Loader operators change hydraulic attachments several times a day, and pressure trapped in the lines stops them connecting by hand.
We need the female half of a flat-face hydraulic quick coupler that screws into a skid-steer loader's manifold and lets that pressure out.

1. Volume is 20,000 a year, at no more than EUR 28 each to make, seals included.
2. It takes the ISO 16028 size 12.5 plug: nose 24.5 mm, flush valve 15.5 mm, locking groove 22.1 mm across with its middle 11.5 mm behind the nose. The plug must enter 16 mm.
3. The manifold port is fixed. Measured from its face, it has an M46 x 1.5 thread to 12 mm, a 43.5 mm bore, a 45-degree step ending at 15 mm, then a 41.5 mm sealing bore to 44.6 mm. There a relief adapter begins: a 25.4 mm bore, plain to 49 mm, then recessed so that a seal standing there leaks forward to the drain. The port is 60 mm deep. Its own return spring, 16.5 mm outside, pushes the coupler outward.
4. The operator vents trapped pressure by pushing on the coupler, without tools, with 300 N at most, even at full pressure.
5. Working pressure is 350 bar, burst at least 1,250 bar, with impulses to 465 bar.
6. At 100 L/min it loses no more than 10 bar.
7. Its springs resist the plug with 150 N at most. A gloved hand releases it.
8. A hose may pull sideways with 300 N at the coupler's face.
9. It works from -25 to +100 °C in mineral oil, mud and wash water. The closed valve faces are level within 0.5 mm, to wipe clean.
10. Ports stand close together: outside the port, stay within a 52 mm circle and 60 mm of length.
11. We are a turned-parts shop. Our lathes take 50 mm bar, and assembly is by hand, without presses.

## Design

**What 350 bar does to each diameter**

Three sealed diameters set the loads, at 35 N/mm²:

- The plug seals on 15.5 mm: π/4 × 15.5² × 35 = 6.6 kN. This pushes out the closed valve, or the locked plug.
- The valve guide seals in the body on 24 mm: π/4 × 24² × 35 = 15.8 kN. The joint between the bodies carries this.
- The port's adapter seals on 25.4 mm: 507 mm² × 35 = 17.7 kN. This pushes the whole coupler outward.

The last figure decides the layout, because nobody pushes against 17.7 kN.

**Options weighed**

| Question | Option | At the brief's limits | Result |
|---|---|---|---|
| Venting | Plain sliding core | 17.7 kN to push | Rejected |
| | Core with a balancing piston | 56 N net thrust | Chosen |
| Valve | Two poppets pushing each other | Opening is shared by whichever spring is softer | Rejected |
| | Fixed stem, sliding sleeve | Plug valve is opened by a fixed distance | Chosen |
| Stem shank | 6 mm | 834 MPa at 1,250 bar, above the 650 MPa yield | Rejected |
| | 8 mm | 82 mm² left for oil | Rejected |
| | 7 mm | 613 MPa, 94 mm² | Chosen |
| Spanner flats | Outside the thread | At least 46 mm across flats, so 53 mm across corners | Over the circle and the bar |
| | Cut into the thread diameter | 41 mm flats inside 46 mm | Chosen |
| Joining the bodies | Crimped | Needs a press | Rejected |
| | Screwed, M30 x 1 | Torque wrench | Chosen |
| Steel | Stainless throughout | Dearer bar and slower turning | Rejected on cost |
| | Alloy steel, zinc plated or blackened | Ordinary bar and tube | Chosen |

**Venting by a balanced push**

Only the mounting nut is fixed to the port. The core slides 5 mm through it, carrying the tail seal from the adapter's plain bore into its recesses.

Behind the nut the core has a piston in the 41.5 mm port bore, on a 32.85 mm neck. A 2 mm cross hole feeds line pressure between nut and piston. That ring is π/4 × (41.5² − 32.85²) = 505 mm², against the tail's 507 mm². The difference is worth 56 N, pushing outward, so it helps the port's spring to keep the relief shut. A spot face notches the piston by 0.4 mm, so the ring is fed even when piston and nut touch.

The neck is thinner than the piston behind it and the 34.4 mm collar in front, so the nut cannot be slid on from either end. The core is therefore two bodies, screwed together through the nut.

**Opening both valves with one stroke**

The stem is fixed, its head flush with the face ring. The entering plug pushes the face ring back, and the stem pushes the plug's valve open. After 8 mm the face ring meets the valve sleeve and carries it off the stem seal. At 16 mm the sleeve has opened 8 mm; 1 mm of travel remains, so the balls can always drop.

Oil runs between the 13 mm valve bore and the 7 mm shank, 94 mm², then through eight 4 mm ports, 100 mm². At 100 L/min that is 17.7 m/s, or about 1.4 bar per velocity head.

The valve sleeve's wall is 1.2 mm. Its hoop stress is 205 MPa at 350 bar and 731 MPa at 1,250 bar. That exceeds the yield of the steel as bought, so this piece must be hardened to 40 HRC; the model still gives it the steel as bought.

The stem and guide reach back through the nut into the port. The stem alone is 72.5 mm long and could not stand inside the 60 mm allowed outside.

**Holding the plug**

Twelve 4 mm balls share 6.6 kN, 550 N each. Sixteen would leave only about 1 mm between the hole throats. Locked, each ball reaches 1.1 mm into the socket bore. The locking sleeve's plain land lies over it, so pull on the plug cannot push the sleeve open. Ball holes and land are case-hardened to 58 HRC. With no plug, the face ring holds the balls out and they hold the sleeve back.

A plain sleeve could be pulled back by a snag and throw off a hose under pressure. So a 3 mm pin stands in the ball body, 0.9 mm behind the locked sleeve. After connecting, the operator turns the sleeve, and it can't be pulled back until its slot is turned to the pin again. The land reaches 1.6 mm past the balls' middle, so it still covers them after those 0.9 mm. A 300 N pull on the sleeve bends the pin to about 190 MPa.

**Side pull and sliding seals**

A 300 N pull at the face levers on the core. With the piston land as the rear support, about 31 mm behind the front bearing, that bearing carries 300 × (44.5 + 31) / 31 ≈ 730 N. A 4 mm wide PTFE wear ring takes it at about 5 MPa, and keeps the collar off the nut.

The sliding O-rings are squeezed only 14 to 15 %, to limit drag. PTFE backup rings close the gaps on their low-pressure sides, except at the hard stem seal.

**How the pieces are made**

| Piece | Material | Process | What it asks of the shape |
|---|---|---|---|
| Mounting nut | 42CrMo4 | Turned from tube, flats milled, zinc plated | Flats open to the front |
| Rear body | 42CrMo4 | Turned from bar, socket broached, hole spot-faced and drilled, neck ground, zinc plated | Clearance behind the broached hexagon |
| Ball body | 16MnCr5 | Turned from tube, holes drilled and reamed in a jig, pin seat milled, nose hardened, fits ground, zinc plated | Balls near the nose, thread far from it |
| Locking sleeve | 16MnCr5 | Turned, knurled, slot milled, hardened, bore ground, zinc plated | Knurled bands stand proud, slot open to the rear |
| Face ring | 42CrMo4 | Turned from bar, blackened | Plain steps |
| Valve sleeve | 42CrMo4 | Turned, hardened, ground in one holding, blackened | Sealing diameters true to each other |
| Valve guide | 42CrMo4 | Turned, tapped, ports drilled in a jig, blackened | Straight ports from the rear |
| Valve stem | 42CrMo4 | Turned against the tailstock, socket broached, zinc plated | Rounded changes of diameter |
| Springs | Spring steel | Coiled, phosphated, oiled | Clear of solid at full stroke |
| Stop ring | 301 stainless | Bent from wire | A gap to close into |

**Bought parts**

Balls, lock pin, O-rings, backup rings and the wear ring are bought. Nut and piston share one O-ring size and one backup size. The stem seal is hard polyurethane, because oil rushes past it as the valve opens.

**Putting it together**

1. Fit the guide's seals, valve spring and valve sleeve. Screw in the stem, with its seal, to 20 Nm with threadlocker.
2. Bond the lock pin into the ball body with retaining compound. Put stop ring, sleeve spring and greased balls on the ball body, in that order. Push the locking sleeve on from the front, its slot in line with the pin and away from the stop ring's gap; its rear cone closes the stop ring, which springs out into its groove.
3. Hold the sleeve back and load face ring, face spring and valve group from behind.
4. Fit the nut's seals and slide it over the rear body's neck.
5. Hold the ball body's collar in a split clamp and screw in the rear body to 95 Nm with threadlocker. This clamps the guide and traps the nut.
6. Fit the remaining outer seals.

**Check against the brief**

The model below doesn't yet have the changes needed before release: it still has the sliding O-rings where low-drag seals must go, an unhardened valve sleeve, blackened pieces that wash water will rust, and the weak spots listed under the table.

| Need | Verdict |
|---|---|
| 1. Cost | Not costed; to be priced at 20,000 a year against the EUR 28 before release. Ordinary steels, stock balls and O-rings serve it; the low-drag seals of need 4 and the sleeve's turning lock add to it |
| 2. Plug | Met: 24.65 mm socket, locks at 16 mm |
| 3. Port | Met: the inner end reaches 57.3 mm deep when pushed in |
| 4. Vent with 300 N | Missed at full pressure: three sliding seals drag an estimated 400 N. Before release they must give way to low-drag seals, measured at 350 bar: after the 56 N thrust at nominal sizes, 244 N is left for their drag and the port's spring together, less whatever the tolerances of bores and neck add to that thrust |
| 5. Pressure | To be tested. The rear body's thread relief is the fatigue point, with an estimated local stress range of 515 MPa at 465 bar; this must first be compared with the plated steel's fatigue limit, and the wall there thickened if it is over |
| 6. Flow loss | To be tested |
| 7. Springs; release | Springs met: 105 N at the end of the stroke. Gloved release, with the turn that frees the sleeve, to be tested |
| 8. Side pull | To be tested |
| 9. Level faces; environment | Level at nominal sizes; tolerances, cold, heat and dirt to be tested. Wash water will rust the face ring and, seeping past it, the valve sleeve and guide; these are only blackened and need a plated finish |
| 10. Room | Met: 46 mm across, 53 mm out with the sleeve forward |
| 11. Shop | Met: no piece is more than 46 mm across, and no joint needs a press |

Some weak spots stay open. The balls will mark the locking land under pressure pulses, so larger balls must be worked out. The lip that keeps them out of the bore is only 0.1 mm thick fore and aft, and must be thickened. The sleeve has no dirt cover and needs one. Its lock works only if the operator turns the sleeve after connecting, and friction alone keeps it turned; it needs a detent, and a mark that shows it locked. A dry, dusty plug with a large nose chamfer may leave the face ring behind the balls until the sleeve is pulled; a stronger face spring must be worked out, within the 45 N that need 7 leaves. A stiff plug spring adds its own force to the 105 N. Until the port's spring holds it, the core slides freely in the nut.

design.py (build123d, millimetres) builds the pieces and their assembly, and ends with product, the parts list, where each made piece names the folder of its shop programs.

FILE: design.py
"""Female flat-face coupler cartridge, ISO 16028 size 12.5, with push-in pressure relief.

Each piece is built about Z, its front face at z = 0 and +Z toward the manifold block.
An outline is a list of (diameter, z); "C" chamfers that corner and "R" rounds it.
A groove is (floor diameter, z, width). A name that ends in _AT is a distance behind the sleeve's front.
"""
from math import pi, radians, sqrt, tan

from build123d import *


LENGTH = 101.8
FIT, PLAY = 0.05, 0.2  # on diameter: sealed slides, open slides
EDGE = 0.3
LEAD_D, LEAD_L = 0.8, 1.1  # 20 degree lead-in for a seal
KEY_PLAY = 0.1  # a plated socket takes its ISO 2936 hexagon key
HSS_POINT, CARBIDE_POINT = 118, 140

# Mating face, ISO 16028 size 12.5
PLUG_D, SOCKET_D, VALVE_D = 24.5, 24.65, 15.5  # the socket stays over 24.6 when plated
PLUG_ENTRY, PLUG_GROOVE = 16, 11.5
BALL_D, BALLS, BALL_HOLE_D = 4, 12, 4.1
BALL_THROAT_D, BALL_SPARE = 3.8, 0.15  # a reamed throat stops each ball this far below its locked place

# Strokes
RELIEF_STROKE = 5
FACE_STROKE = PLUG_ENTRY + 1  # the plug goes past its locked place, so the balls always drop
VALVE_STROKE, LOCK_STROKE, PULL_STROKE = 9, 3.5, 1

# Seals: O-ring cords, their glands and the backup rings
# Every gland squeezes its ring radially, and is wider than the cord so that the rubber can spread.
CORD, GLAND_DEPTH, GLAND_W, BACKUP_W = 2.5, 2.15, 4.7, 1.4  # a light squeeze, so that a hand moves the core
TAIL_CORD, TAIL_DEPTH, TAIL_W = 2, 1.7, 2.7
SMALL_CORD, SMALL_DEPTH, SMALL_W, SMALL_BACKUP_W = 1.8, 1.5, 2.4, 1.2
WEAR_W, WEAR_T, WEAR_Z = 4, 1.55, 5  # ISO 10766 wear ring: it bears the hose's side load and wipes the collar
BLOCK_BORE, ADAPTER_BORE, BLOCK_FIT = 41.5, 25.4, 0.1  # the manifold's bores, which squeeze the outer O-rings
LAND_D, TAIL_D = BLOCK_BORE - BLOCK_FIT, ADAPTER_BORE - BLOCK_FIT
LIP_D, LIP_W = 40.5, 1
SCARF_GAP, SCARF_ANGLE, SCARF_PLACE = 0.1, 30, 225

# Springs: wire, free outside diameter (it grows up to 0.7 when pressed), active coils, free length
SLEEVE_SPRING = (1.6, 33.7, 2.25, 37)  # 19 to 23 N
FACE_SPRING = (1.3, 24.8, 3, 47)  # 15 to 28 N: it drives the face ring under the balls while the sleeve bears on them
VALVE_SPRING = (1.6, 20.6, 5.5, 60)  # 61 to 77 N, against up to 50 N to pass over the stem seal

# Locking sleeve
SLEEVE_L, SLEEVE_BORE, SKIRT_D = 32.5, 30.4, 37.4
RIM_D, RIM_L, RIM_R = 38, 6.5, 1.2
KNURL_D, KNURL_W, KNURL_STARTS, KNURL_FLANK = 38.8, 5.5, (9.2, 17.5), 0.7
KNURL_TEETH, KNURL_ROWS, KNURL_HELIX, KNURL_DEPTH = 88, 4, 30, 0.3  # DIN 82 RGE 1.2
RECESS_D, RECESS_Z = 32.8, 2.5  # room for the balls
POCKET_D, POCKET_Z, HEEL_L = 34.6, 11, 3.5  # spring pocket, and the land behind the stop groove
HEEL_MOUTH_D, HEEL_MOUTH_L = 36.8, 2  # this cone centres and closes the stop ring
STOP_WIRE, STOP_RING_D, STOP_RING_ANGLE = 1, 34.7, 340
STOP_RING_FREE = -2  # coiled more open, so it presses out on the floor of the sleeve's groove
LOCK_RIM_D, LOCK_RIM_Z, LOCK_SLOT_W = 39.4, 26.5, 4  # this rim meets the lock pin, unless its slot is turned there
LOCK_PIN_D, LOCK_PIN_L, LOCK_PIN_R, LOCK_GAP = 3, 6, 14, 0.9  # the radius it stands on, and its gap to the locked sleeve

# Ball body
BODY_AT, FACE_SUNK, SOCKET_MOUTH_D = 1, 0.5, 26.6
BARREL_D, COLLAR_D = 30, POCKET_D - PLAY
WEAR_BORE = COLLAR_D + 2 * FIT  # the plated collar runs free in the wear ring, also when hot
BODY_L, COLLAR_Z, CHAMBER_D, SEAT_Z = 50, 22, 26, 39
REGISTER_D, REGISTER_L = 28.7, 1.5  # centres the guide, and the guide centres the rear body
JOINT_THREAD, JOINT_PITCH = 30, 1  # M30 x 1 between the bodies, tightened to 95 Nm with the collar in a split clamp

# Face ring, valve sleeve, guide and stem
FACE_WEB, FACE_SKIRT_L, FACE_BORE, FLANGE_W = 2, 11, 21.5, 1
FACE_CHAMFER = 0.5  # lifts the balls, and leads the stem head in
VALVE_L, VALVE_BORE, VALVE_FLANGE_D, VALVE_HUB_D = 42, 13, 20.8, 16.8
VALVE_LEAD_L, SEAL_COVER = 1.5, 1  # 15 degree entry for the stem seal, and plain bore beyond its gland
GUIDE_L, GUIDE_D, GUIDE_DEPTH, NOSE_D, NOSE_L = 36, 24, 21, 21.4, 2
GUIDE_FLANGE_W, PLENUM_D, PLENUM_W = 2.5, 21, 4
GUIDE_LAND_TO, GUIDE_END_D = 22, 23  # oil passes round the end to the balance hole
PORTS, PORT_D, PORT_CIRCLE = 8, 4, 16.6
HEAD_W, STEM_GLAND_D, STEM_GLAND_W = 1.2, 9.9, 2.1  # the hard stem seal is stretched into a close gland
STEM_LIP_W, STEM_CONE = 0.8, 30  # the cone leads the seal on, and throws the oil clear of it
SHANK_D, SHANK_R, STEM_COLLAR_D, STEM_COLLAR_W = 7, 3, 12.5, 1
STEM_PILOT_D, STEM_PILOT_L = 10.5, 3  # centres the stem in the guide
STEM_THREAD, STEM_PITCH = 10, 1  # M10 x 1, tightened to 20 Nm
STEM_RELIEF_D, STEM_RELIEF_W, STEM_RELIEF_R = 8.5, 2.5, 0.8
STEM_KEY, STEM_KEY_L, STEM_HOLE_L = 5 + KEY_PLAY, 5, 6

# Mounting nut
NUT_AT, NUT_L = 34, 31.5
MOUNT_THREAD, MOUNT_PITCH, THREAD_FROM, THREAD_TO = 46, 1.5, 10.5, 22.2  # M46 x 1.5 into the manifold
HEX_AF, HEX_L, HEX_ROOT_R, HEX_FACE_D, HEX_CHAMFER = 41, 9, 0.5, 40.4, 25  # ISO 272 spanner size
PILOT_D, PILOT_TO, COUNTERBORE_D = 43.4, 25.5, 35
FUNNEL_D, FUNNEL_L = 35.4, 3.3  # leads the neck in and keeps the balance hole open

# Rear body
# The tail O-ring is the relief valve: pushed in, it reaches recesses in the manifold's adapter, which lead to the drain.
# The ring between neck and land has the tail's area, so the thrusts cancel; the manifold's spring keeps the relief shut.
NECK_BORE, NECK_FIT, NECK_R, STEP_R = 33, 0.15, 1, 1  # the neck runs clear of the nut
NECK_D = NECK_BORE - NECK_FIT
SPIGOT_L, SPIGOT_RELIEF_R = 9, 0.75  # every pressure pulse pulls on the thread relief, so its corners are round
LAND_TO, STEP_D, STEP_FROM, STEP_TO = 35, 38.2, 37, 42.2
WAIST_D, WAIST_TO, TAIL_FROM, TAIL_END_L, TAIL_END_D = 24, 50.6, 51.4, 3.5, 24
WAIST_FROM = 47  # end of the cone behind the step
GALLERY_D, GALLERY_L, BODY_KEY = 21, 37.5, 14 + KEY_PLAY  # the passage ends in a key socket
RETURN_SEAT_D, RETURN_SEAT_L = 17, 8  # takes the manifold's return spring
BALANCE_D, NOTCH_D, NOTCH_DEPTH = 2, 4, 0.4  # the hole's spot face notches the piston, so oil passes the stop

# Places along the axis
FACE_AT = BODY_AT + FACE_SUNK
BALL_AT = FACE_AT + PLUG_ENTRY - PLUG_GROOVE
VALVE_AT = FACE_AT + HEAD_W
GUIDE_AT = BODY_AT + SEAT_Z - NOSE_L
REAR_AT = BODY_AT + SEAT_Z + GUIDE_FLANGE_W
STOP_RING_AT = SLEEVE_L - HEEL_L - LOCK_STROKE - STOP_WIRE / 2
LOCK_PIN_AT = SLEEVE_L - LOCK_STROKE + LOCK_GAP + LOCK_PIN_D / 2
LOCK_SLOT_Z = LOCK_PIN_AT - LOCK_PIN_D / 2 - PULL_STROKE - PLAY / 2
VALVE_FLANGE_Z = FACE_WEB + FACE_STROKE - VALVE_STROKE - HEAD_W
VALVE_HUB_TO = GUIDE_AT - VALVE_STROKE - VALVE_AT
FACE_L, REAR_L = FACE_SKIRT_L + FLANGE_W, LENGTH - REAR_AT
STEM_SEAT_Z, STEM_L = GUIDE_AT + GUIDE_DEPTH - FACE_AT, GUIDE_AT + GUIDE_L - FACE_AT
GUIDE_SEAT_L = GUIDE_AT + GUIDE_L + 1 - REAR_AT
STEM_RELIEF_Z, GUIDE_THREAD_Z = STEM_SEAT_Z + STEM_PILOT_L, GUIDE_DEPTH + STEM_PILOT_L + STEM_PITCH / 2
COUNTERBORE_L = BODY_AT + BODY_L - NUT_AT
PISTON_Z = NUT_AT + NUT_L + RELIEF_STROKE - REAR_AT
BALANCE_Z, NOTCH_FLOOR_R = PISTON_Z + NOTCH_DEPTH - NOTCH_D / 2, NECK_D / 2 - NOTCH_DEPTH
SLEEVE_SPRING_SEATS = (POCKET_Z, BODY_AT + COLLAR_Z)
FACE_SPRING_SEATS = (FACE_AT + FACE_L, GUIDE_AT + NOSE_L)
VALVE_SPRING_SEATS = (VALVE_AT + VALVE_FLANGE_Z + FLANGE_W, GUIDE_AT)

# Ball lock: centres of the balls on the face ring, and in the throats of their holes
BALL_OUT_R, BALL_IN_R = (PLUG_D + BALL_D) / 2, (SLEEVE_BORE - BALL_D) / 2 - BALL_SPARE
RAMP_TO = BALL_AT + BALL_D / sqrt(2) - (SLEEVE_BORE / 2 - BALL_OUT_R)  # the 45 degree ramp bears on the balls
RAMP_FROM = RAMP_TO - (RECESS_D - SLEEVE_BORE) / 2
THROAT_EDGE_R = BALL_IN_R - sqrt(BALL_D**2 - BALL_THROAT_D**2) / 2
DRILL_TIP_R = THROAT_EDGE_R - BALL_THROAT_D / 2 / tan(radians(HSS_POINT / 2))

# Grooves
NUT_GLAND = (BLOCK_BORE - 2 * GLAND_DEPTH, NUT_L - LIP_W - GLAND_W, GLAND_W)
PISTON_GLAND = (BLOCK_BORE - 2 * GLAND_DEPTH, PISTON_Z + LIP_W, GLAND_W)
TAIL_GLAND = (ADAPTER_BORE - 2 * TAIL_DEPTH, REAR_L - TAIL_END_L - BACKUP_W - TAIL_W, BACKUP_W + TAIL_W)
NECK_GLAND = (NECK_D + 2 * GLAND_DEPTH, COUNTERBORE_L + 2.5, GLAND_W)
WEAR_GROOVE = (WEAR_BORE + 2 * WEAR_T, WEAR_Z, WEAR_W + PLAY)
GUIDE_GLAND = (VALVE_D + 2 * SMALL_DEPTH, 1.5, SMALL_BACKUP_W + SMALL_W)
JOINT_GLAND = (GUIDE_D - 2 * SMALL_DEPTH, 11.8, SMALL_BACKUP_W + SMALL_W)
STEM_GLAND = (STEM_GLAND_D, HEAD_W + VALVE_LEAD_L + SEAL_COVER, STEM_GLAND_W)
PLENUM = (PLENUM_D, GUIDE_DEPTH - PLENUM_W, PLENUM_W - PLAY)  # ends short of the stem's seat
STOP_GROOVE = (STOP_RING_D + STOP_WIRE, STOP_RING_AT - STOP_WIRE / 2 - PULL_STROKE, PULL_STROKE + STOP_WIRE + LOCK_STROKE)
RING_GROOVE = (32.5, STOP_RING_AT - BODY_AT - STOP_WIRE / 2, 1.1)  # the ring closes right into it
BODY_RELIEF = (JOINT_THREAD + 0.3, SEAT_Z + REGISTER_L, 2 * JOINT_PITCH)
SPIGOT_RELIEF = (JOINT_THREAD - 1.5 * JOINT_PITCH, SPIGOT_L - 2 * JOINT_PITCH, 2 * JOINT_PITCH)

# Bought seals: O-rings by bore, cord and the diameter they are stretched on; PTFE rings by bore, outside diameter and width
O_RINGS = {"Large O-ring": (36, CORD, NUT_GLAND[0]), "Tail O-ring": (21.5, TAIL_CORD, TAIL_GLAND[0]),
           "Neck O-ring": (32, CORD, NECK_D), "Guide O-ring": (15, SMALL_CORD, VALVE_D - FIT),
           "Joint O-ring": (20.6, SMALL_CORD, JOINT_GLAND[0]), "Stem O-ring": (9.5, SMALL_CORD, STEM_GLAND_D)}
HARD_RINGS = {"Joint O-ring": "rubber NBR", "Stem O-ring": "TPU"}  # 90 Shore A
WEAR_RING = (WEAR_BORE, WEAR_GROOVE[0], WEAR_W)
BACKUPS = {"Large backup": (NUT_GLAND[0], BLOCK_BORE, BACKUP_W), "Tail backup": (TAIL_GLAND[0], ADAPTER_BORE, BACKUP_W),
           "Neck backup": (NECK_D, NECK_GLAND[0], BACKUP_W), "Guide backup": (VALVE_D, GUIDE_GLAND[0], SMALL_BACKUP_W),
           "Joint backup": (JOINT_GLAND[0], GUIDE_D, SMALL_BACKUP_W)}


def point_length(d, angle):
    """Length of a drill's cone."""
    return d / 2 / tan(radians(angle / 2))


def half_section(outside, inside):
    """Sketches the metal between two outlines, with their chamfers and radii."""
    corners = outside + inside[::-1]
    sketch = Polygon(*[(d / 2, z) for d, z, *_ in corners], align=None)
    for d, z, kind, size in (c for c in corners if len(c) == 4):
        corner = sketch.vertices().sort_by_distance((d / 2, z))[0]
        sketch = chamfer(corner, size) if kind == "C" else fillet(corner, size)


def cut_groove(groove, from_d):
    """Takes a groove out of the sketch, from the diameter from_d down or up to its floor."""
    floor_d, z, width = groove
    with Locations(((floor_d + from_d) / 4, z + width / 2)):
        Rectangle(abs(floor_d - from_d) / 2, width, mode=Mode.SUBTRACT)


NUT_OUTSIDE = [
    (HEX_FACE_D, 0), (MOUNT_THREAD, (MOUNT_THREAD - HEX_FACE_D) / 2 * tan(radians(HEX_CHAMFER))),
    (MOUNT_THREAD, THREAD_TO - (MOUNT_THREAD - PILOT_D) / 2), (PILOT_D, THREAD_TO),
    (PILOT_D, PILOT_TO - (PILOT_D - LAND_D) / 2), (LAND_D, PILOT_TO),
    (LAND_D, NUT_GLAND[1]), (LIP_D, NUT_L - LIP_W), (LIP_D, NUT_L, "C", EDGE)]
NUT_COUNTERBORE = [(COUNTERBORE_D, 0, "C", EDGE / 2), (COUNTERBORE_D, COUNTERBORE_L)]
NUT_BORE = [(NECK_BORE, COUNTERBORE_L, "C", EDGE / 2), (NECK_BORE, NUT_L - FUNNEL_L), (FUNNEL_D, NUT_L)]


def make_mounting_nut():
    with BuildPart() as nut:
        with BuildSketch(Plane.XZ):
            half_section(NUT_OUTSIDE, NUT_COUNTERBORE + NUT_BORE)
            cut_groove(NUT_GLAND, PILOT_D)
            cut_groove(NECK_GLAND, NECK_BORE)
            cut_groove(WEAR_GROOVE, COUNTERBORE_D)
        revolve(axis=Axis.Z)
        with BuildSketch(Plane.XZ):  # one spanner flat, rounded at its root
            with Locations((HEX_AF / 2, HEX_L)):
                RectangleRounded(HEX_L, 2 * HEX_L, HEX_ROOT_R, align=(Align.MIN, Align.MAX))
        flat = extrude(amount=HEX_AF / 2, both=True, mode=Mode.PRIVATE)
        with PolarLocations(0, 6):
            add(flat, mode=Mode.SUBTRACT)
    return nut.part


REAR_NECK = [
    (JOINT_THREAD, 0, "C", 0.7 * JOINT_PITCH), (JOINT_THREAD, SPIGOT_L),
    (NECK_D - LEAD_D, SPIGOT_L), (NECK_D, SPIGOT_L + LEAD_L), (NECK_D, PISTON_Z, "R", NECK_R),
    (LIP_D, PISTON_Z, "C", EDGE), (LIP_D, PISTON_GLAND[1]), (LAND_D, PISTON_GLAND[1] + GLAND_W)]
REAR_TAIL = [
    (LAND_D, LAND_TO), (STEP_D, STEP_FROM), (STEP_D, STEP_TO, "R", STEP_R),
    (WAIST_D, WAIST_FROM), (WAIST_D, WAIST_TO), (TAIL_D, TAIL_FROM),
    (TAIL_D, REAR_L - TAIL_END_L + LIP_W / 2), (TAIL_END_D, REAR_L, "C", EDGE)]
REAR_BORE = [(GUIDE_D + LEAD_D, 0), (GUIDE_D, LEAD_L), (GUIDE_D, GUIDE_SEAT_L), (GALLERY_D, GUIDE_SEAT_L)]
REAR_GALLERY = [(GALLERY_D, GALLERY_L), (BODY_KEY, GALLERY_L + point_length(GALLERY_D - BODY_KEY, CARBIDE_POINT))]
REAR_SEAT = [(BODY_KEY, REAR_L - RETURN_SEAT_L), (RETURN_SEAT_D, REAR_L - RETURN_SEAT_L), (RETURN_SEAT_D, REAR_L, "C", EDGE)]


def make_rear_body():
    with BuildPart() as body:
        with BuildSketch(Plane.XZ):
            half_section(REAR_NECK + REAR_TAIL, REAR_BORE + REAR_GALLERY + REAR_SEAT)
            for groove in (PISTON_GLAND, TAIL_GLAND):
                cut_groove(groove, BLOCK_BORE)
            with Locations((SPIGOT_RELIEF[0] / 2, SPIGOT_L)):  # thread relief
                RectangleRounded(NECK_D, SPIGOT_RELIEF[2], SPIGOT_RELIEF_R, align=(Align.MIN, Align.MAX), mode=Mode.SUBTRACT)
        revolve(axis=Axis.Z)
        with BuildSketch():  # key socket
            RegularPolygon(BODY_KEY / 2, 6, major_radius=False)
        extrude(amount=REAR_L, mode=Mode.SUBTRACT)
        with Locations(Location((0, LAND_D / 2, BALANCE_Z), (-90, 0, 0))):  # balance hole
            CounterBoreHole(BALANCE_D / 2, NOTCH_D / 2, LAND_D / 2 - NOTCH_FLOOR_R, LAND_D / 2)
    return body.part


BODY_BARREL = [(BARREL_D, 0, "C", EDGE), (BARREL_D, COLLAR_Z, "R", 0.5), (COLLAR_D, COLLAR_Z, "C", EDGE)]
BODY_END = [(COLLAR_D, BODY_L, "C", EDGE)]
BODY_BORE = [
    (SOCKET_MOUTH_D, 0), (SOCKET_D, FACE_SUNK), (SOCKET_D, FACE_SUNK + FACE_SKIRT_L),
    (CHAMBER_D, FACE_SUNK + FACE_SKIRT_L), (CHAMBER_D, SEAT_Z), (REGISTER_D, SEAT_Z), (REGISTER_D, BODY_RELIEF[1]),
    (JOINT_THREAD, BODY_RELIEF[1]), (JOINT_THREAD, BODY_L - EDGE), (JOINT_THREAD + 2 * EDGE, BODY_L)]


def radial_hole(d, tip_r):
    """What a drill takes out, coming along -X until its tip is tip_r from the axis."""
    with BuildPart() as hole:
        with BuildSketch():
            Polygon((tip_r, 0), (BARREL_D, 0), (BARREL_D, d / 2), (tip_r + point_length(d, HSS_POINT), d / 2), align=None)
        revolve(axis=Axis.X)
    return hole.part


def make_ball_body():
    throat, ball_hole = radial_hole(BALL_THROAT_D, SOCKET_D / 4), radial_hole(BALL_HOLE_D, DRILL_TIP_R)
    with BuildPart() as body:
        with BuildSketch(Plane.XZ):
            half_section(BODY_BARREL + BODY_END, BODY_BORE)
            cut_groove(RING_GROOVE, COLLAR_D)
            cut_groove(BODY_RELIEF, JOINT_THREAD)
        revolve(axis=Axis.Z)
        with Locations((0, 0, BALL_AT - BODY_AT)), PolarLocations(0, BALLS):
            add(throat, mode=Mode.SUBTRACT)
            add(ball_hole, mode=Mode.SUBTRACT)
        with Locations(Location((LOCK_PIN_R + LOCK_PIN_L, 0, LOCK_PIN_AT - BODY_AT), (0, 90, 0))):  # the lock pin's seat
            Hole((LOCK_PIN_D + FIT) / 2, LOCK_PIN_L)
    return body.part


SLEEVE_OUTSIDE = [
    (RIM_D, 0, "R", RIM_R), (RIM_D, RIM_L), (SKIRT_D, RIM_L + (RIM_D - SKIRT_D) / 2),
    *[corner for z in KNURL_STARTS for corner in  # two diamond-knurled bands
      ((SKIRT_D, z - KNURL_FLANK), (KNURL_D, z), (KNURL_D, z + KNURL_W), (SKIRT_D, z + KNURL_W + KNURL_FLANK))],
    (SKIRT_D, LOCK_RIM_Z), (LOCK_RIM_D, LOCK_RIM_Z + (LOCK_RIM_D - SKIRT_D) / 2), (LOCK_RIM_D, SLEEVE_L, "C", EDGE)]

SLEEVE_LOCK = [
    (SLEEVE_BORE, 0, "C", EDGE), (SLEEVE_BORE, RECESS_Z), (RECESS_D, RECESS_Z), (RECESS_D, RAMP_FROM), (SLEEVE_BORE, RAMP_TO)]
SLEEVE_POCKET = [
    (SLEEVE_BORE, POCKET_Z), (POCKET_D, POCKET_Z, "R", 0.5), (POCKET_D, SLEEVE_L - HEEL_MOUTH_L), (HEEL_MOUTH_D, SLEEVE_L)]


def make_locking_sleeve():
    root_d = KNURL_D - 2 * KNURL_DEPTH
    across = pi * root_d / KNURL_TEETH / 2
    along = across / tan(radians(KNURL_HELIX))
    with BuildPart() as tooth:  # one diamond of the knurl
        with BuildSketch(Plane.YZ.offset(root_d / 2 - FIT)):
            Polygon((across, 0), (0, along), (-across, 0), (0, -along), align=None)
            offset(amount=-FIT / 2)
        extrude(amount=KNURL_DEPTH + FIT)
        chamfer(tooth.faces().sort_by(Axis.X)[-1].edges(), KNURL_DEPTH + FIT / 2)
    teeth = [Pos(Z=z + KNURL_W / 2 + (row - (KNURL_ROWS - 1) / 2) * along) * place for z in KNURL_STARTS
             for row in range(KNURL_ROWS) for place in PolarLocations(0, KNURL_TEETH, row * 180 / KNURL_TEETH)]
    with BuildPart() as sleeve:
        with BuildSketch(Plane.XZ):
            half_section(SLEEVE_OUTSIDE, SLEEVE_LOCK + SLEEVE_POCKET)
            cut_groove(STOP_GROOVE, POCKET_D)
            cut_groove((root_d, 0, LOCK_RIM_Z), KNURL_D)  # the bands, down to the knurl's root
        revolve(axis=Axis.Z)
        with BuildSketch(Plane.YZ):  # slot that lets the sleeve pass the lock pin
            with Locations((0, LOCK_SLOT_Z)):
                RectangleRounded(LOCK_SLOT_W, SLEEVE_L, LOCK_PIN_D / 2, align=(Align.CENTER, Align.MIN))
        extrude(amount=LOCK_RIM_D, mode=Mode.SUBTRACT)
        with Locations(teeth):
            add(tooth.part)
    return sleeve.part


FACE_OUTSIDE = [
    (PLUG_D, 0, "C", FACE_CHAMFER), (PLUG_D, FACE_SKIRT_L),
    (CHAMBER_D - 2 * FIT, FACE_SKIRT_L), (CHAMBER_D - 2 * FIT, FACE_L)]

FACE_INSIDE = [
    (VALVE_D + 2 * FIT, 0), (VALVE_D + 2 * FIT, FACE_WEB, "C", FACE_CHAMFER), (FACE_BORE, FACE_WEB), (FACE_BORE, FACE_L, "C", EDGE)]


def make_face_ring():
    with BuildPart() as ring:
        with BuildSketch(Plane.XZ):
            half_section(FACE_OUTSIDE, FACE_INSIDE)
        revolve(axis=Axis.Z)
    return ring.part


VALVE_NOSE = [(VALVE_D - FIT, 0, "R", EDGE), (VALVE_D - FIT, VALVE_FLANGE_Z), (VALVE_FLANGE_D, VALVE_FLANGE_Z, "C", EDGE)]
VALVE_TAIL = [
    (VALVE_FLANGE_D, VALVE_FLANGE_Z + FLANGE_W), (VALVE_HUB_D, VALVE_FLANGE_Z + FLANGE_W), (VALVE_HUB_D, VALVE_HUB_TO),
    (VALVE_D - FIT, VALVE_HUB_TO), (VALVE_D - FIT, VALVE_L - LEAD_L), (VALVE_D - FIT - LEAD_D, VALVE_L)]
VALVE_INSIDE = [(VALVE_BORE + LEAD_D, 0), (VALVE_BORE, VALVE_LEAD_L), (VALVE_BORE, VALVE_L)]


def make_valve_sleeve():
    with BuildPart() as sleeve:
        with BuildSketch(Plane.XZ):
            half_section(VALVE_NOSE + VALVE_TAIL, VALVE_INSIDE)
        revolve(axis=Axis.Z)
    return sleeve.part


GUIDE_NOSE = [(NOSE_D, 0, "C", EDGE), (NOSE_D, NOSE_L), (REGISTER_D - FIT, NOSE_L, "C", EDGE)]
GUIDE_TAIL = [
    (REGISTER_D - FIT, NOSE_L + GUIDE_FLANGE_W), (GUIDE_D - FIT, NOSE_L + GUIDE_FLANGE_W), (GUIDE_D - FIT, GUIDE_LAND_TO),
    (GUIDE_END_D, GUIDE_LAND_TO + LEAD_L), (GUIDE_END_D, GUIDE_L, "C", EDGE)]
GUIDE_BORE = [(VALVE_D, 0), (VALVE_D, GUIDE_DEPTH), (STEM_PILOT_D, GUIDE_DEPTH, "C", EDGE), (STEM_PILOT_D, GUIDE_THREAD_Z)]


def make_valve_guide():
    with BuildPart() as guide:
        with BuildSketch(Plane.XZ):
            half_section(GUIDE_NOSE + GUIDE_TAIL, GUIDE_BORE + [(STEM_THREAD, GUIDE_THREAD_Z), (STEM_THREAD, GUIDE_L)])
            cut_groove(GUIDE_GLAND, VALVE_D)
            cut_groove(PLENUM, VALVE_D)
            cut_groove(JOINT_GLAND, GUIDE_D)
        revolve(axis=Axis.Z)
        with Locations((0, 0, GUIDE_L)), PolarLocations(PORT_CIRCLE / 2, PORTS):
            Hole(PORT_D / 2, GUIDE_L - GUIDE_DEPTH + PLENUM_W / 2)
    return guide.part


HEAD_D, STEM_LAND_D = VALVE_D - FIT, VALVE_BORE - FIT
HEAD_L, STEM_THREAD_Z = sum(STEM_GLAND[1:]) + STEM_LIP_W, STEM_RELIEF_Z + STEM_RELIEF_W
STEM_HEAD = [(HEAD_D, 0, "C", EDGE / 2), (HEAD_D, HEAD_W), (STEM_LAND_D, HEAD_W), (STEM_LAND_D, HEAD_L)]
STEM_SHANK = [
    (SHANK_D, HEAD_L + (STEM_LAND_D - SHANK_D) / 2 * tan(radians(STEM_CONE)), "R", SHANK_R),
    (SHANK_D, STEM_SEAT_Z - STEM_COLLAR_W - (STEM_COLLAR_D - SHANK_D) / 2, "R", SHANK_R),
    (STEM_COLLAR_D, STEM_SEAT_Z - STEM_COLLAR_W), (STEM_COLLAR_D, STEM_SEAT_Z)]
STEM_TAIL = [
    (STEM_PILOT_D - FIT, STEM_SEAT_Z), (STEM_PILOT_D - FIT, STEM_RELIEF_Z), (STEM_RELIEF_D, STEM_RELIEF_Z, "R", STEM_RELIEF_R),
    (STEM_RELIEF_D, STEM_THREAD_Z - (STEM_THREAD - STEM_RELIEF_D) / 2, "R", STEM_RELIEF_R),
    (STEM_THREAD, STEM_THREAD_Z), (STEM_THREAD, STEM_L, "C", 0.7 * STEM_PITCH)]


def make_valve_stem():
    hole_z = STEM_L - STEM_HOLE_L
    hole = [(0, 0), (0, hole_z - point_length(STEM_KEY, HSS_POINT)), (STEM_KEY, hole_z), (STEM_KEY, STEM_L, "C", EDGE)]
    with BuildPart() as stem:
        with BuildSketch(Plane.XZ):
            half_section(STEM_HEAD + STEM_SHANK + STEM_TAIL, hole)
            cut_groove(STEM_GLAND, VALVE_BORE)
        revolve(axis=Axis.Z)
        with BuildSketch(Plane.XY.offset(STEM_L)):  # key socket
            RegularPolygon(STEM_KEY / 2, 6, major_radius=False)
        extrude(amount=-STEM_KEY_L, mode=Mode.SUBTRACT)
    return stem.part


def make_stop_ring():
    with BuildPart() as ring:
        with BuildSketch(Plane.XZ):
            with Locations((STOP_RING_D / 2, 0)):
                Circle(STOP_WIRE / 2)
        revolve(axis=Axis.Z, revolution_arc=STOP_RING_ANGLE)
    return ring.part


def coil(spring, seats):
    wire, outer_d, *_ = spring
    with BuildPart() as coils:
        with BuildSketch():
            Circle(outer_d / 2)
            Circle(outer_d / 2 - wire, mode=Mode.SUBTRACT)
        extrude(amount=seats[1] - seats[0])
    return coils.part


def make_sleeve_spring():
    return coil(SLEEVE_SPRING, SLEEVE_SPRING_SEATS)


def make_face_spring():
    return coil(FACE_SPRING, FACE_SPRING_SEATS)


def make_valve_spring():
    return coil(VALVE_SPRING, VALVE_SPRING_SEATS)


def make_scarf_ring(bore, outer_d, width):
    with BuildPart() as ring:
        with BuildSketch():
            Circle(outer_d / 2)
            Circle(bore / 2, mode=Mode.SUBTRACT)
        extrude(amount=width)
        with Locations((0, 0, width / 2)), PolarLocations(outer_d / 2, 1, SCARF_PLACE):
            Box(bore / 2, bore / 2, SCARF_GAP, rotation=(SCARF_ANGLE, 0, 0), mode=Mode.SUBTRACT)
    return ring.part


def make_o_ring(bore, cord):
    with BuildPart() as ring:
        Torus((bore + cord) / 2, cord / 2)
    return ring.part


def make_ball():
    with BuildPart() as ball:
        Sphere(BALL_D / 2)
    return ball.part


def make_lock_pin():
    with BuildPart() as pin:
        Cylinder(LOCK_PIN_D / 2, LOCK_PIN_L, align=(Align.CENTER, Align.CENTER, Align.MIN))
    return pin.part


def on_axis(y):
    return [0, y, MOUNT_THREAD / 2]


def at(y):
    return Location(tuple(on_axis(y)), (-90, 0, 0))


if __name__ == "__main__":
    o_ring = {name: make_o_ring(seat_d, cord) for name, (_, cord, seat_d) in O_RINGS.items()}
    backup = {name: make_scarf_ring(*size) for name, size in BACKUPS.items()}
    ball = make_ball()
    ball_places = [at(BALL_AT) * place for place in PolarLocations(BALL_OUT_R, BALLS)]
    room = GLAND_W - BACKUP_W  # what a gland leaves for its O-ring
    assembly = Compound(children=[
        at(NUT_AT) * make_mounting_nut(),  # Mounting nut-1
        at(NUT_AT + NUT_GLAND[1]) * Rot(Z=180) * backup["Large backup"],  # Large backup-1
        at(NUT_AT + NUT_GLAND[1] + BACKUP_W + room / 2) * o_ring["Large O-ring"],  # Large O-ring-1
        at(NUT_AT + NECK_GLAND[1]) * backup["Neck backup"],  # Neck backup-1
        at(NUT_AT + NECK_GLAND[1] + BACKUP_W + room / 2) * o_ring["Neck O-ring"],  # Neck O-ring-1
        at(NUT_AT + WEAR_Z) * make_scarf_ring(*WEAR_RING),  # Wear ring-1
        at(REAR_AT) * make_rear_body(),  # Rear body-1
        at(REAR_AT + PISTON_GLAND[1] + room / 2) * o_ring["Large O-ring"],  # Large O-ring-2
        at(REAR_AT + PISTON_GLAND[1] + room) * backup["Large backup"],  # Large backup-2
        at(REAR_AT + TAIL_GLAND[1]) * backup["Tail backup"],  # Tail backup-1
        at(REAR_AT + TAIL_GLAND[1] + BACKUP_W + TAIL_W / 2) * o_ring["Tail O-ring"],  # Tail O-ring-1
        at(BODY_AT) * make_ball_body(),  # Ball body-1
        at(LOCK_PIN_AT) * Pos(X=LOCK_PIN_R) * Rot(Y=90) * make_lock_pin(),  # Lock pin-1
        *[place * ball for place in ball_places],  # Ball
        at(0) * make_locking_sleeve(),  # Locking sleeve-1
        at(SLEEVE_SPRING_SEATS[0]) * make_sleeve_spring(),  # Sleeve spring-1
        at(STOP_RING_AT) * make_stop_ring(),  # Stop ring-1
        at(FACE_AT) * make_face_ring(),  # Face ring-1
        at(FACE_SPRING_SEATS[0]) * make_face_spring(),  # Face spring-1
        at(GUIDE_AT) * make_valve_guide(),  # Valve guide-1
        at(GUIDE_AT + GUIDE_GLAND[1]) * backup["Guide backup"],  # Guide backup-1
        at(GUIDE_AT + GUIDE_GLAND[1] + SMALL_BACKUP_W + SMALL_W / 2) * o_ring["Guide O-ring"],  # Guide O-ring-1
        at(GUIDE_AT + JOINT_GLAND[1]) * backup["Joint backup"],  # Joint backup-1
        at(GUIDE_AT + JOINT_GLAND[1] + SMALL_BACKUP_W + SMALL_W / 2) * o_ring["Joint O-ring"],  # Joint O-ring-1
        at(VALVE_AT) * make_valve_sleeve(),  # Valve sleeve-1
        at(VALVE_SPRING_SEATS[0]) * make_valve_spring(),  # Valve spring-1
        at(FACE_AT) * make_valve_stem(),  # Valve stem-1
        at(FACE_AT + STEM_GLAND[1] + SMALL_CORD / 2) * o_ring["Stem O-ring"],  # Stem O-ring-1
    ])

    FRONT, BACK = [0, -1, 0], [0, 1, 0]
    ALLOY = "alloy steel 42CrMo4"  # quenched and tempered as sold, 650 MPa yield
    CASE_STEEL = "case-hardening steel 16MnCr5"  # 58 HRC where the balls bear
    inward = {f"Ball-{n}": -place.x_axis.direction for n, place in enumerate(ball_places, 1)}
    drop = BALL_OUT_R - BALL_IN_R

    def made(name, material, finish, **more):
        return {name: {"folder": name.lower().replace(" ", "_"), "material": material, "finish": finish, **more}}

    def scarf_ring(kind, size):
        return {"bought": "scarf-cut {} {:g} x {:g} x {:g}".format(kind, *size), "material": "PTFE",
                "finish": "white plastic", "flexible": True}

    def thread(male, d, pitch, z0, z1):
        return [{"male": male, "d": d, "pitch": pitch, "from": [0, 0, z0], "to": [0, 0, z1]}]

    def slide(name, on, moves, y, travel, **more):
        return {"name": name, "type": "slide", "on": on, "moves": moves, "at": on_axis(y), "axis": BACK, "range": travel, **more}

    def spring(copy, body, seats):
        return {"copy": copy, "from": [body, on_axis(seats[0])], "to": ["core", on_axis(seats[1])]}

    def put(way, travel, *copies, **more):
        return [{"put": [copy], "from": way, "travel": travel, **more} for copy in copies]

    product = {
        "name": "Female flat-face hydraulic coupler cartridge",
        "yearly": 20000,
        "part_of": "auxiliary hydraulic manifold of a skid-steer loader",
        "stands": False,
        "mounted": ["Mounting nut-1"],
        "pieces": {
            **made("Mounting nut", ALLOY, "zinc steel", threads=thread(True, MOUNT_THREAD, MOUNT_PITCH, THREAD_FROM, THREAD_TO)),
            **made("Rear body", ALLOY, "zinc steel", threads=thread(True, JOINT_THREAD, JOINT_PITCH, 0, SPIGOT_RELIEF[1])),
            **made("Ball body", CASE_STEEL, "zinc steel", threads=thread(False, JOINT_THREAD, JOINT_PITCH, sum(BODY_RELIEF[1:]), BODY_L)),
            **made("Locking sleeve", CASE_STEEL, "zinc steel"),
            **made("Face ring", ALLOY, "blackened steel"),
            **made("Valve sleeve", ALLOY, "blackened steel"),
            **made("Valve guide", ALLOY, "blackened steel", threads=thread(False, STEM_THREAD, STEM_PITCH, GUIDE_THREAD_Z, GUIDE_L)),
            **made("Valve stem", ALLOY, "zinc steel", threads=thread(True, STEM_THREAD, STEM_PITCH, STEM_THREAD_Z, STEM_L)),
            # the springs are phosphated and oiled
            **made("Sleeve spring", "spring steel", "blackened steel"),
            **made("Face spring", "spring steel", "blackened steel"),
            **made("Valve spring", "spring steel", "blackened steel"),
            **made("Stop ring", "stainless spring steel 301", "stainless steel", flexible=True),
            **{name: scarf_ring("backup ring", size) for name, size in BACKUPS.items()},
            "Wear ring": scarf_ring("wear ring", WEAR_RING),
            # drawn unsqueezed
            **{name: {"bought": f"O-ring {bore} x {cord}, {90 if name in HARD_RINGS else 70} Shore A", "finish": "black rubber",
                      "material": HARD_RINGS.get(name, "rubber NBR")} for name, (bore, cord, _) in O_RINGS.items()},
            "Ball": {"bought": f"BALL {BALL_D}"},
            "Lock pin": {"bought": f"hardened stainless dowel pin {LOCK_PIN_D} x {LOCK_PIN_L}",
                         "material": "stainless steel", "finish": "stainless steel"},
        },
        "bodies": {
            "nut": ["Mounting nut-1", "Large backup-1", "Large O-ring-1", "Neck backup-1", "Neck O-ring-1", "Wear ring-1"],
            "core": ["Rear body-1", "Large backup-2", "Large O-ring-2", "Tail backup-1", "Tail O-ring-1", "Ball body-1",
                     "Stop ring-1", "Valve guide-1", "Guide backup-1", "Guide O-ring-1", "Joint backup-1", "Joint O-ring-1",
                     "Valve stem-1", "Stem O-ring-1", "Lock pin-1"],
            "face": ["Face ring-1", "Face spring-1"],
            "valve": ["Valve sleeve-1", "Valve spring-1"],
            "sleeve": ["Locking sleeve-1", "Sleeve spring-1"],
            **{copy.lower(): [copy] for copy in inward},
        },
        # screwed joints with threadlocker, and the bonded lock pin
        "joins": [["Valve stem-1", "Valve guide-1", "glue"], ["Rear body-1", "Ball body-1", "glue"],
                  ["Lock pin-1", "Ball body-1", "glue"]],
        "joints": [  # every sliding piece is also free to turn, the sleeve only when it is forward of the lock pin
            # a hand pushes the core in; the spring that returns it belongs to the manifold
            slide("relief", "nut", "core", NUT_AT + NECK_GLAND[1], [-RELIEF_STROKE, 0]),
            slide("plug", "core", "face", FACE_AT, [0, FACE_STROKE]),
            slide("open", "core", "valve", VALVE_AT, [0, VALVE_STROKE]),
            # the sleeve can also be pulled back without a plug; only its forward stroke waits for one
            slide("lock", "core", "sleeve", POCKET_Z, [-LOCK_STROKE, PULL_STROKE], after={"plug": PLUG_ENTRY}),
            *[slide(f"drop {n}", "core", copy.lower(), BALL_AT, [0, drop], at=list(place.position), axis=list(inward[copy]))
              for n, (copy, place) in enumerate(zip(inward, ball_places), 1)],
        ],
        "followers": [
            {"joint": "open", "between": ["Valve sleeve-1", "Face ring-1"], "toward": -1},
            # the balls have no spring: the plug's groove or the face ring's chamfer wedges them outward
            *[{"joint": f"drop {n}", "between": [copy, "Locking sleeve-1"], "toward": -1} for n, copy in enumerate(inward, 1)],
        ],

        "stops": [
            {"joint": "relief", "at": 0, "between": ["Ball body-1", "Mounting nut-1"]},
            {"joint": "relief", "at": -RELIEF_STROKE, "between": ["Rear body-1", "Mounting nut-1"]},
            {"joint": "plug", "at": 0, "between": ["Face ring-1", "Ball body-1"]},
            {"joint": "open", "at": VALVE_STROKE, "between": ["Valve sleeve-1", "Valve guide-1"]},
            {"joint": "open", "at": 0, "between": ["Valve sleeve-1", "Valve stem-1"]},
            {"joint": "lock", "at": -LOCK_STROKE, "between": ["Locking sleeve-1", "Stop ring-1"]},
            {"joint": "lock", "at": PULL_STROKE, "between": ["Locking sleeve-1", "Stop ring-1"]},
        ],
        "springs": [
            spring("Sleeve spring-1", "sleeve", SLEEVE_SPRING_SEATS),
            spring("Face spring-1", "face", FACE_SPRING_SEATS),
            spring("Valve spring-1", "valve", VALVE_SPRING_SEATS),
        ],
        "order": [  # stem and rear body are screwed in; O-rings and backups are stretched or folded into their grooves
            {"put": ["Ball body-1"]},
            *put([1, 0, 0], 10, "Lock pin-1"),
            *put(FRONT, 40, "Stop ring-1", "Sleeve spring-1"),
            *[{"put": [copy], "from": list(-way), "travel": 10} for copy, way in inward.items()],
            *put(FRONT, 45, "Locking sleeve-1", aside={copy: list(way * drop) for copy, way in inward.items()}),
            *put(BACK, 55, "Face ring-1", "Face spring-1"),
            {"group": "valve", "steps": [
                {"put": ["Valve guide-1"]},
                *put(BACK, 30, "Joint backup-1", "Joint O-ring-1"),
                *put(FRONT, 40, "Guide O-ring-1", "Guide backup-1", "Valve spring-1", "Valve sleeve-1"),
                {"group": "stem", "steps": [{"put": ["Valve stem-1"]}, *put(BACK, 75, "Stem O-ring-1")]},
                *put(FRONT, 80, "@stem")]},
            *put(BACK, 55, "@valve"),
            {"group": "rear", "steps": [
                {"put": ["Mounting nut-1"]},
                *put(FRONT, 15, "Wear ring-1"),
                *put(BACK, 35, "Neck backup-1", "Neck O-ring-1", "Large backup-1", "Large O-ring-1", "Rear body-1")]},
            *put(BACK, 45, "@rear"),
            *put(BACK, 35, "Large O-ring-2", "Large backup-2", "Tail backup-1", "Tail O-ring-1"),
        ],
        "show": [
            {"move": {"relief": -RELIEF_STROKE}, "seconds": 0.8},
            {"move": {"plug": FACE_STROKE}, "seconds": 1.4},
            {"move": {"lock": -LOCK_STROKE, "plug": PLUG_ENTRY}, "seconds": 0.7},
            {"move": {"lock": PULL_STROKE}, "seconds": 1},
            {"move": {"plug": 0}, "seconds": 1.1},
            {"move": {"lock": 0}, "seconds": 0.3},
            {"move": {"relief": 0}, "seconds": 0.8},
        ],
        "spec": {
            "size": [MOUNT_THREAD, LENGTH, MOUNT_THREAD],
            "grams": 675,
            "mates": [["Mounting nut-1", f"M{MOUNT_THREAD}x{MOUNT_PITCH}"]],
            "loads": [{"in": copy, "bar": 350} for copy in ("Mounting nut-1", "Rear body-1", "Valve guide-1", "Valve sleeve-1")]
            + [{"on": "Valve stem-1", "newtons": round(35 * pi / 4 * VALVE_D**2), "way": FRONT, "at": on_axis(FACE_AT)}],
            "work": [{"drive": "plug", "by": "arm", "out": "open", "travel": VALVE_STROKE}],
            "flows": [{"of": "hydraulic oil", "bar": 350, "bore": 10,
                       "in": on_axis(LENGTH - 2), "out": [(PLUG_D + VALVE_D) / 4, BODY_AT, MOUNT_THREAD / 2],
                       "open": {"plug": PLUG_ENTRY}, "shut": {"plug": 0}}],
        },
    }
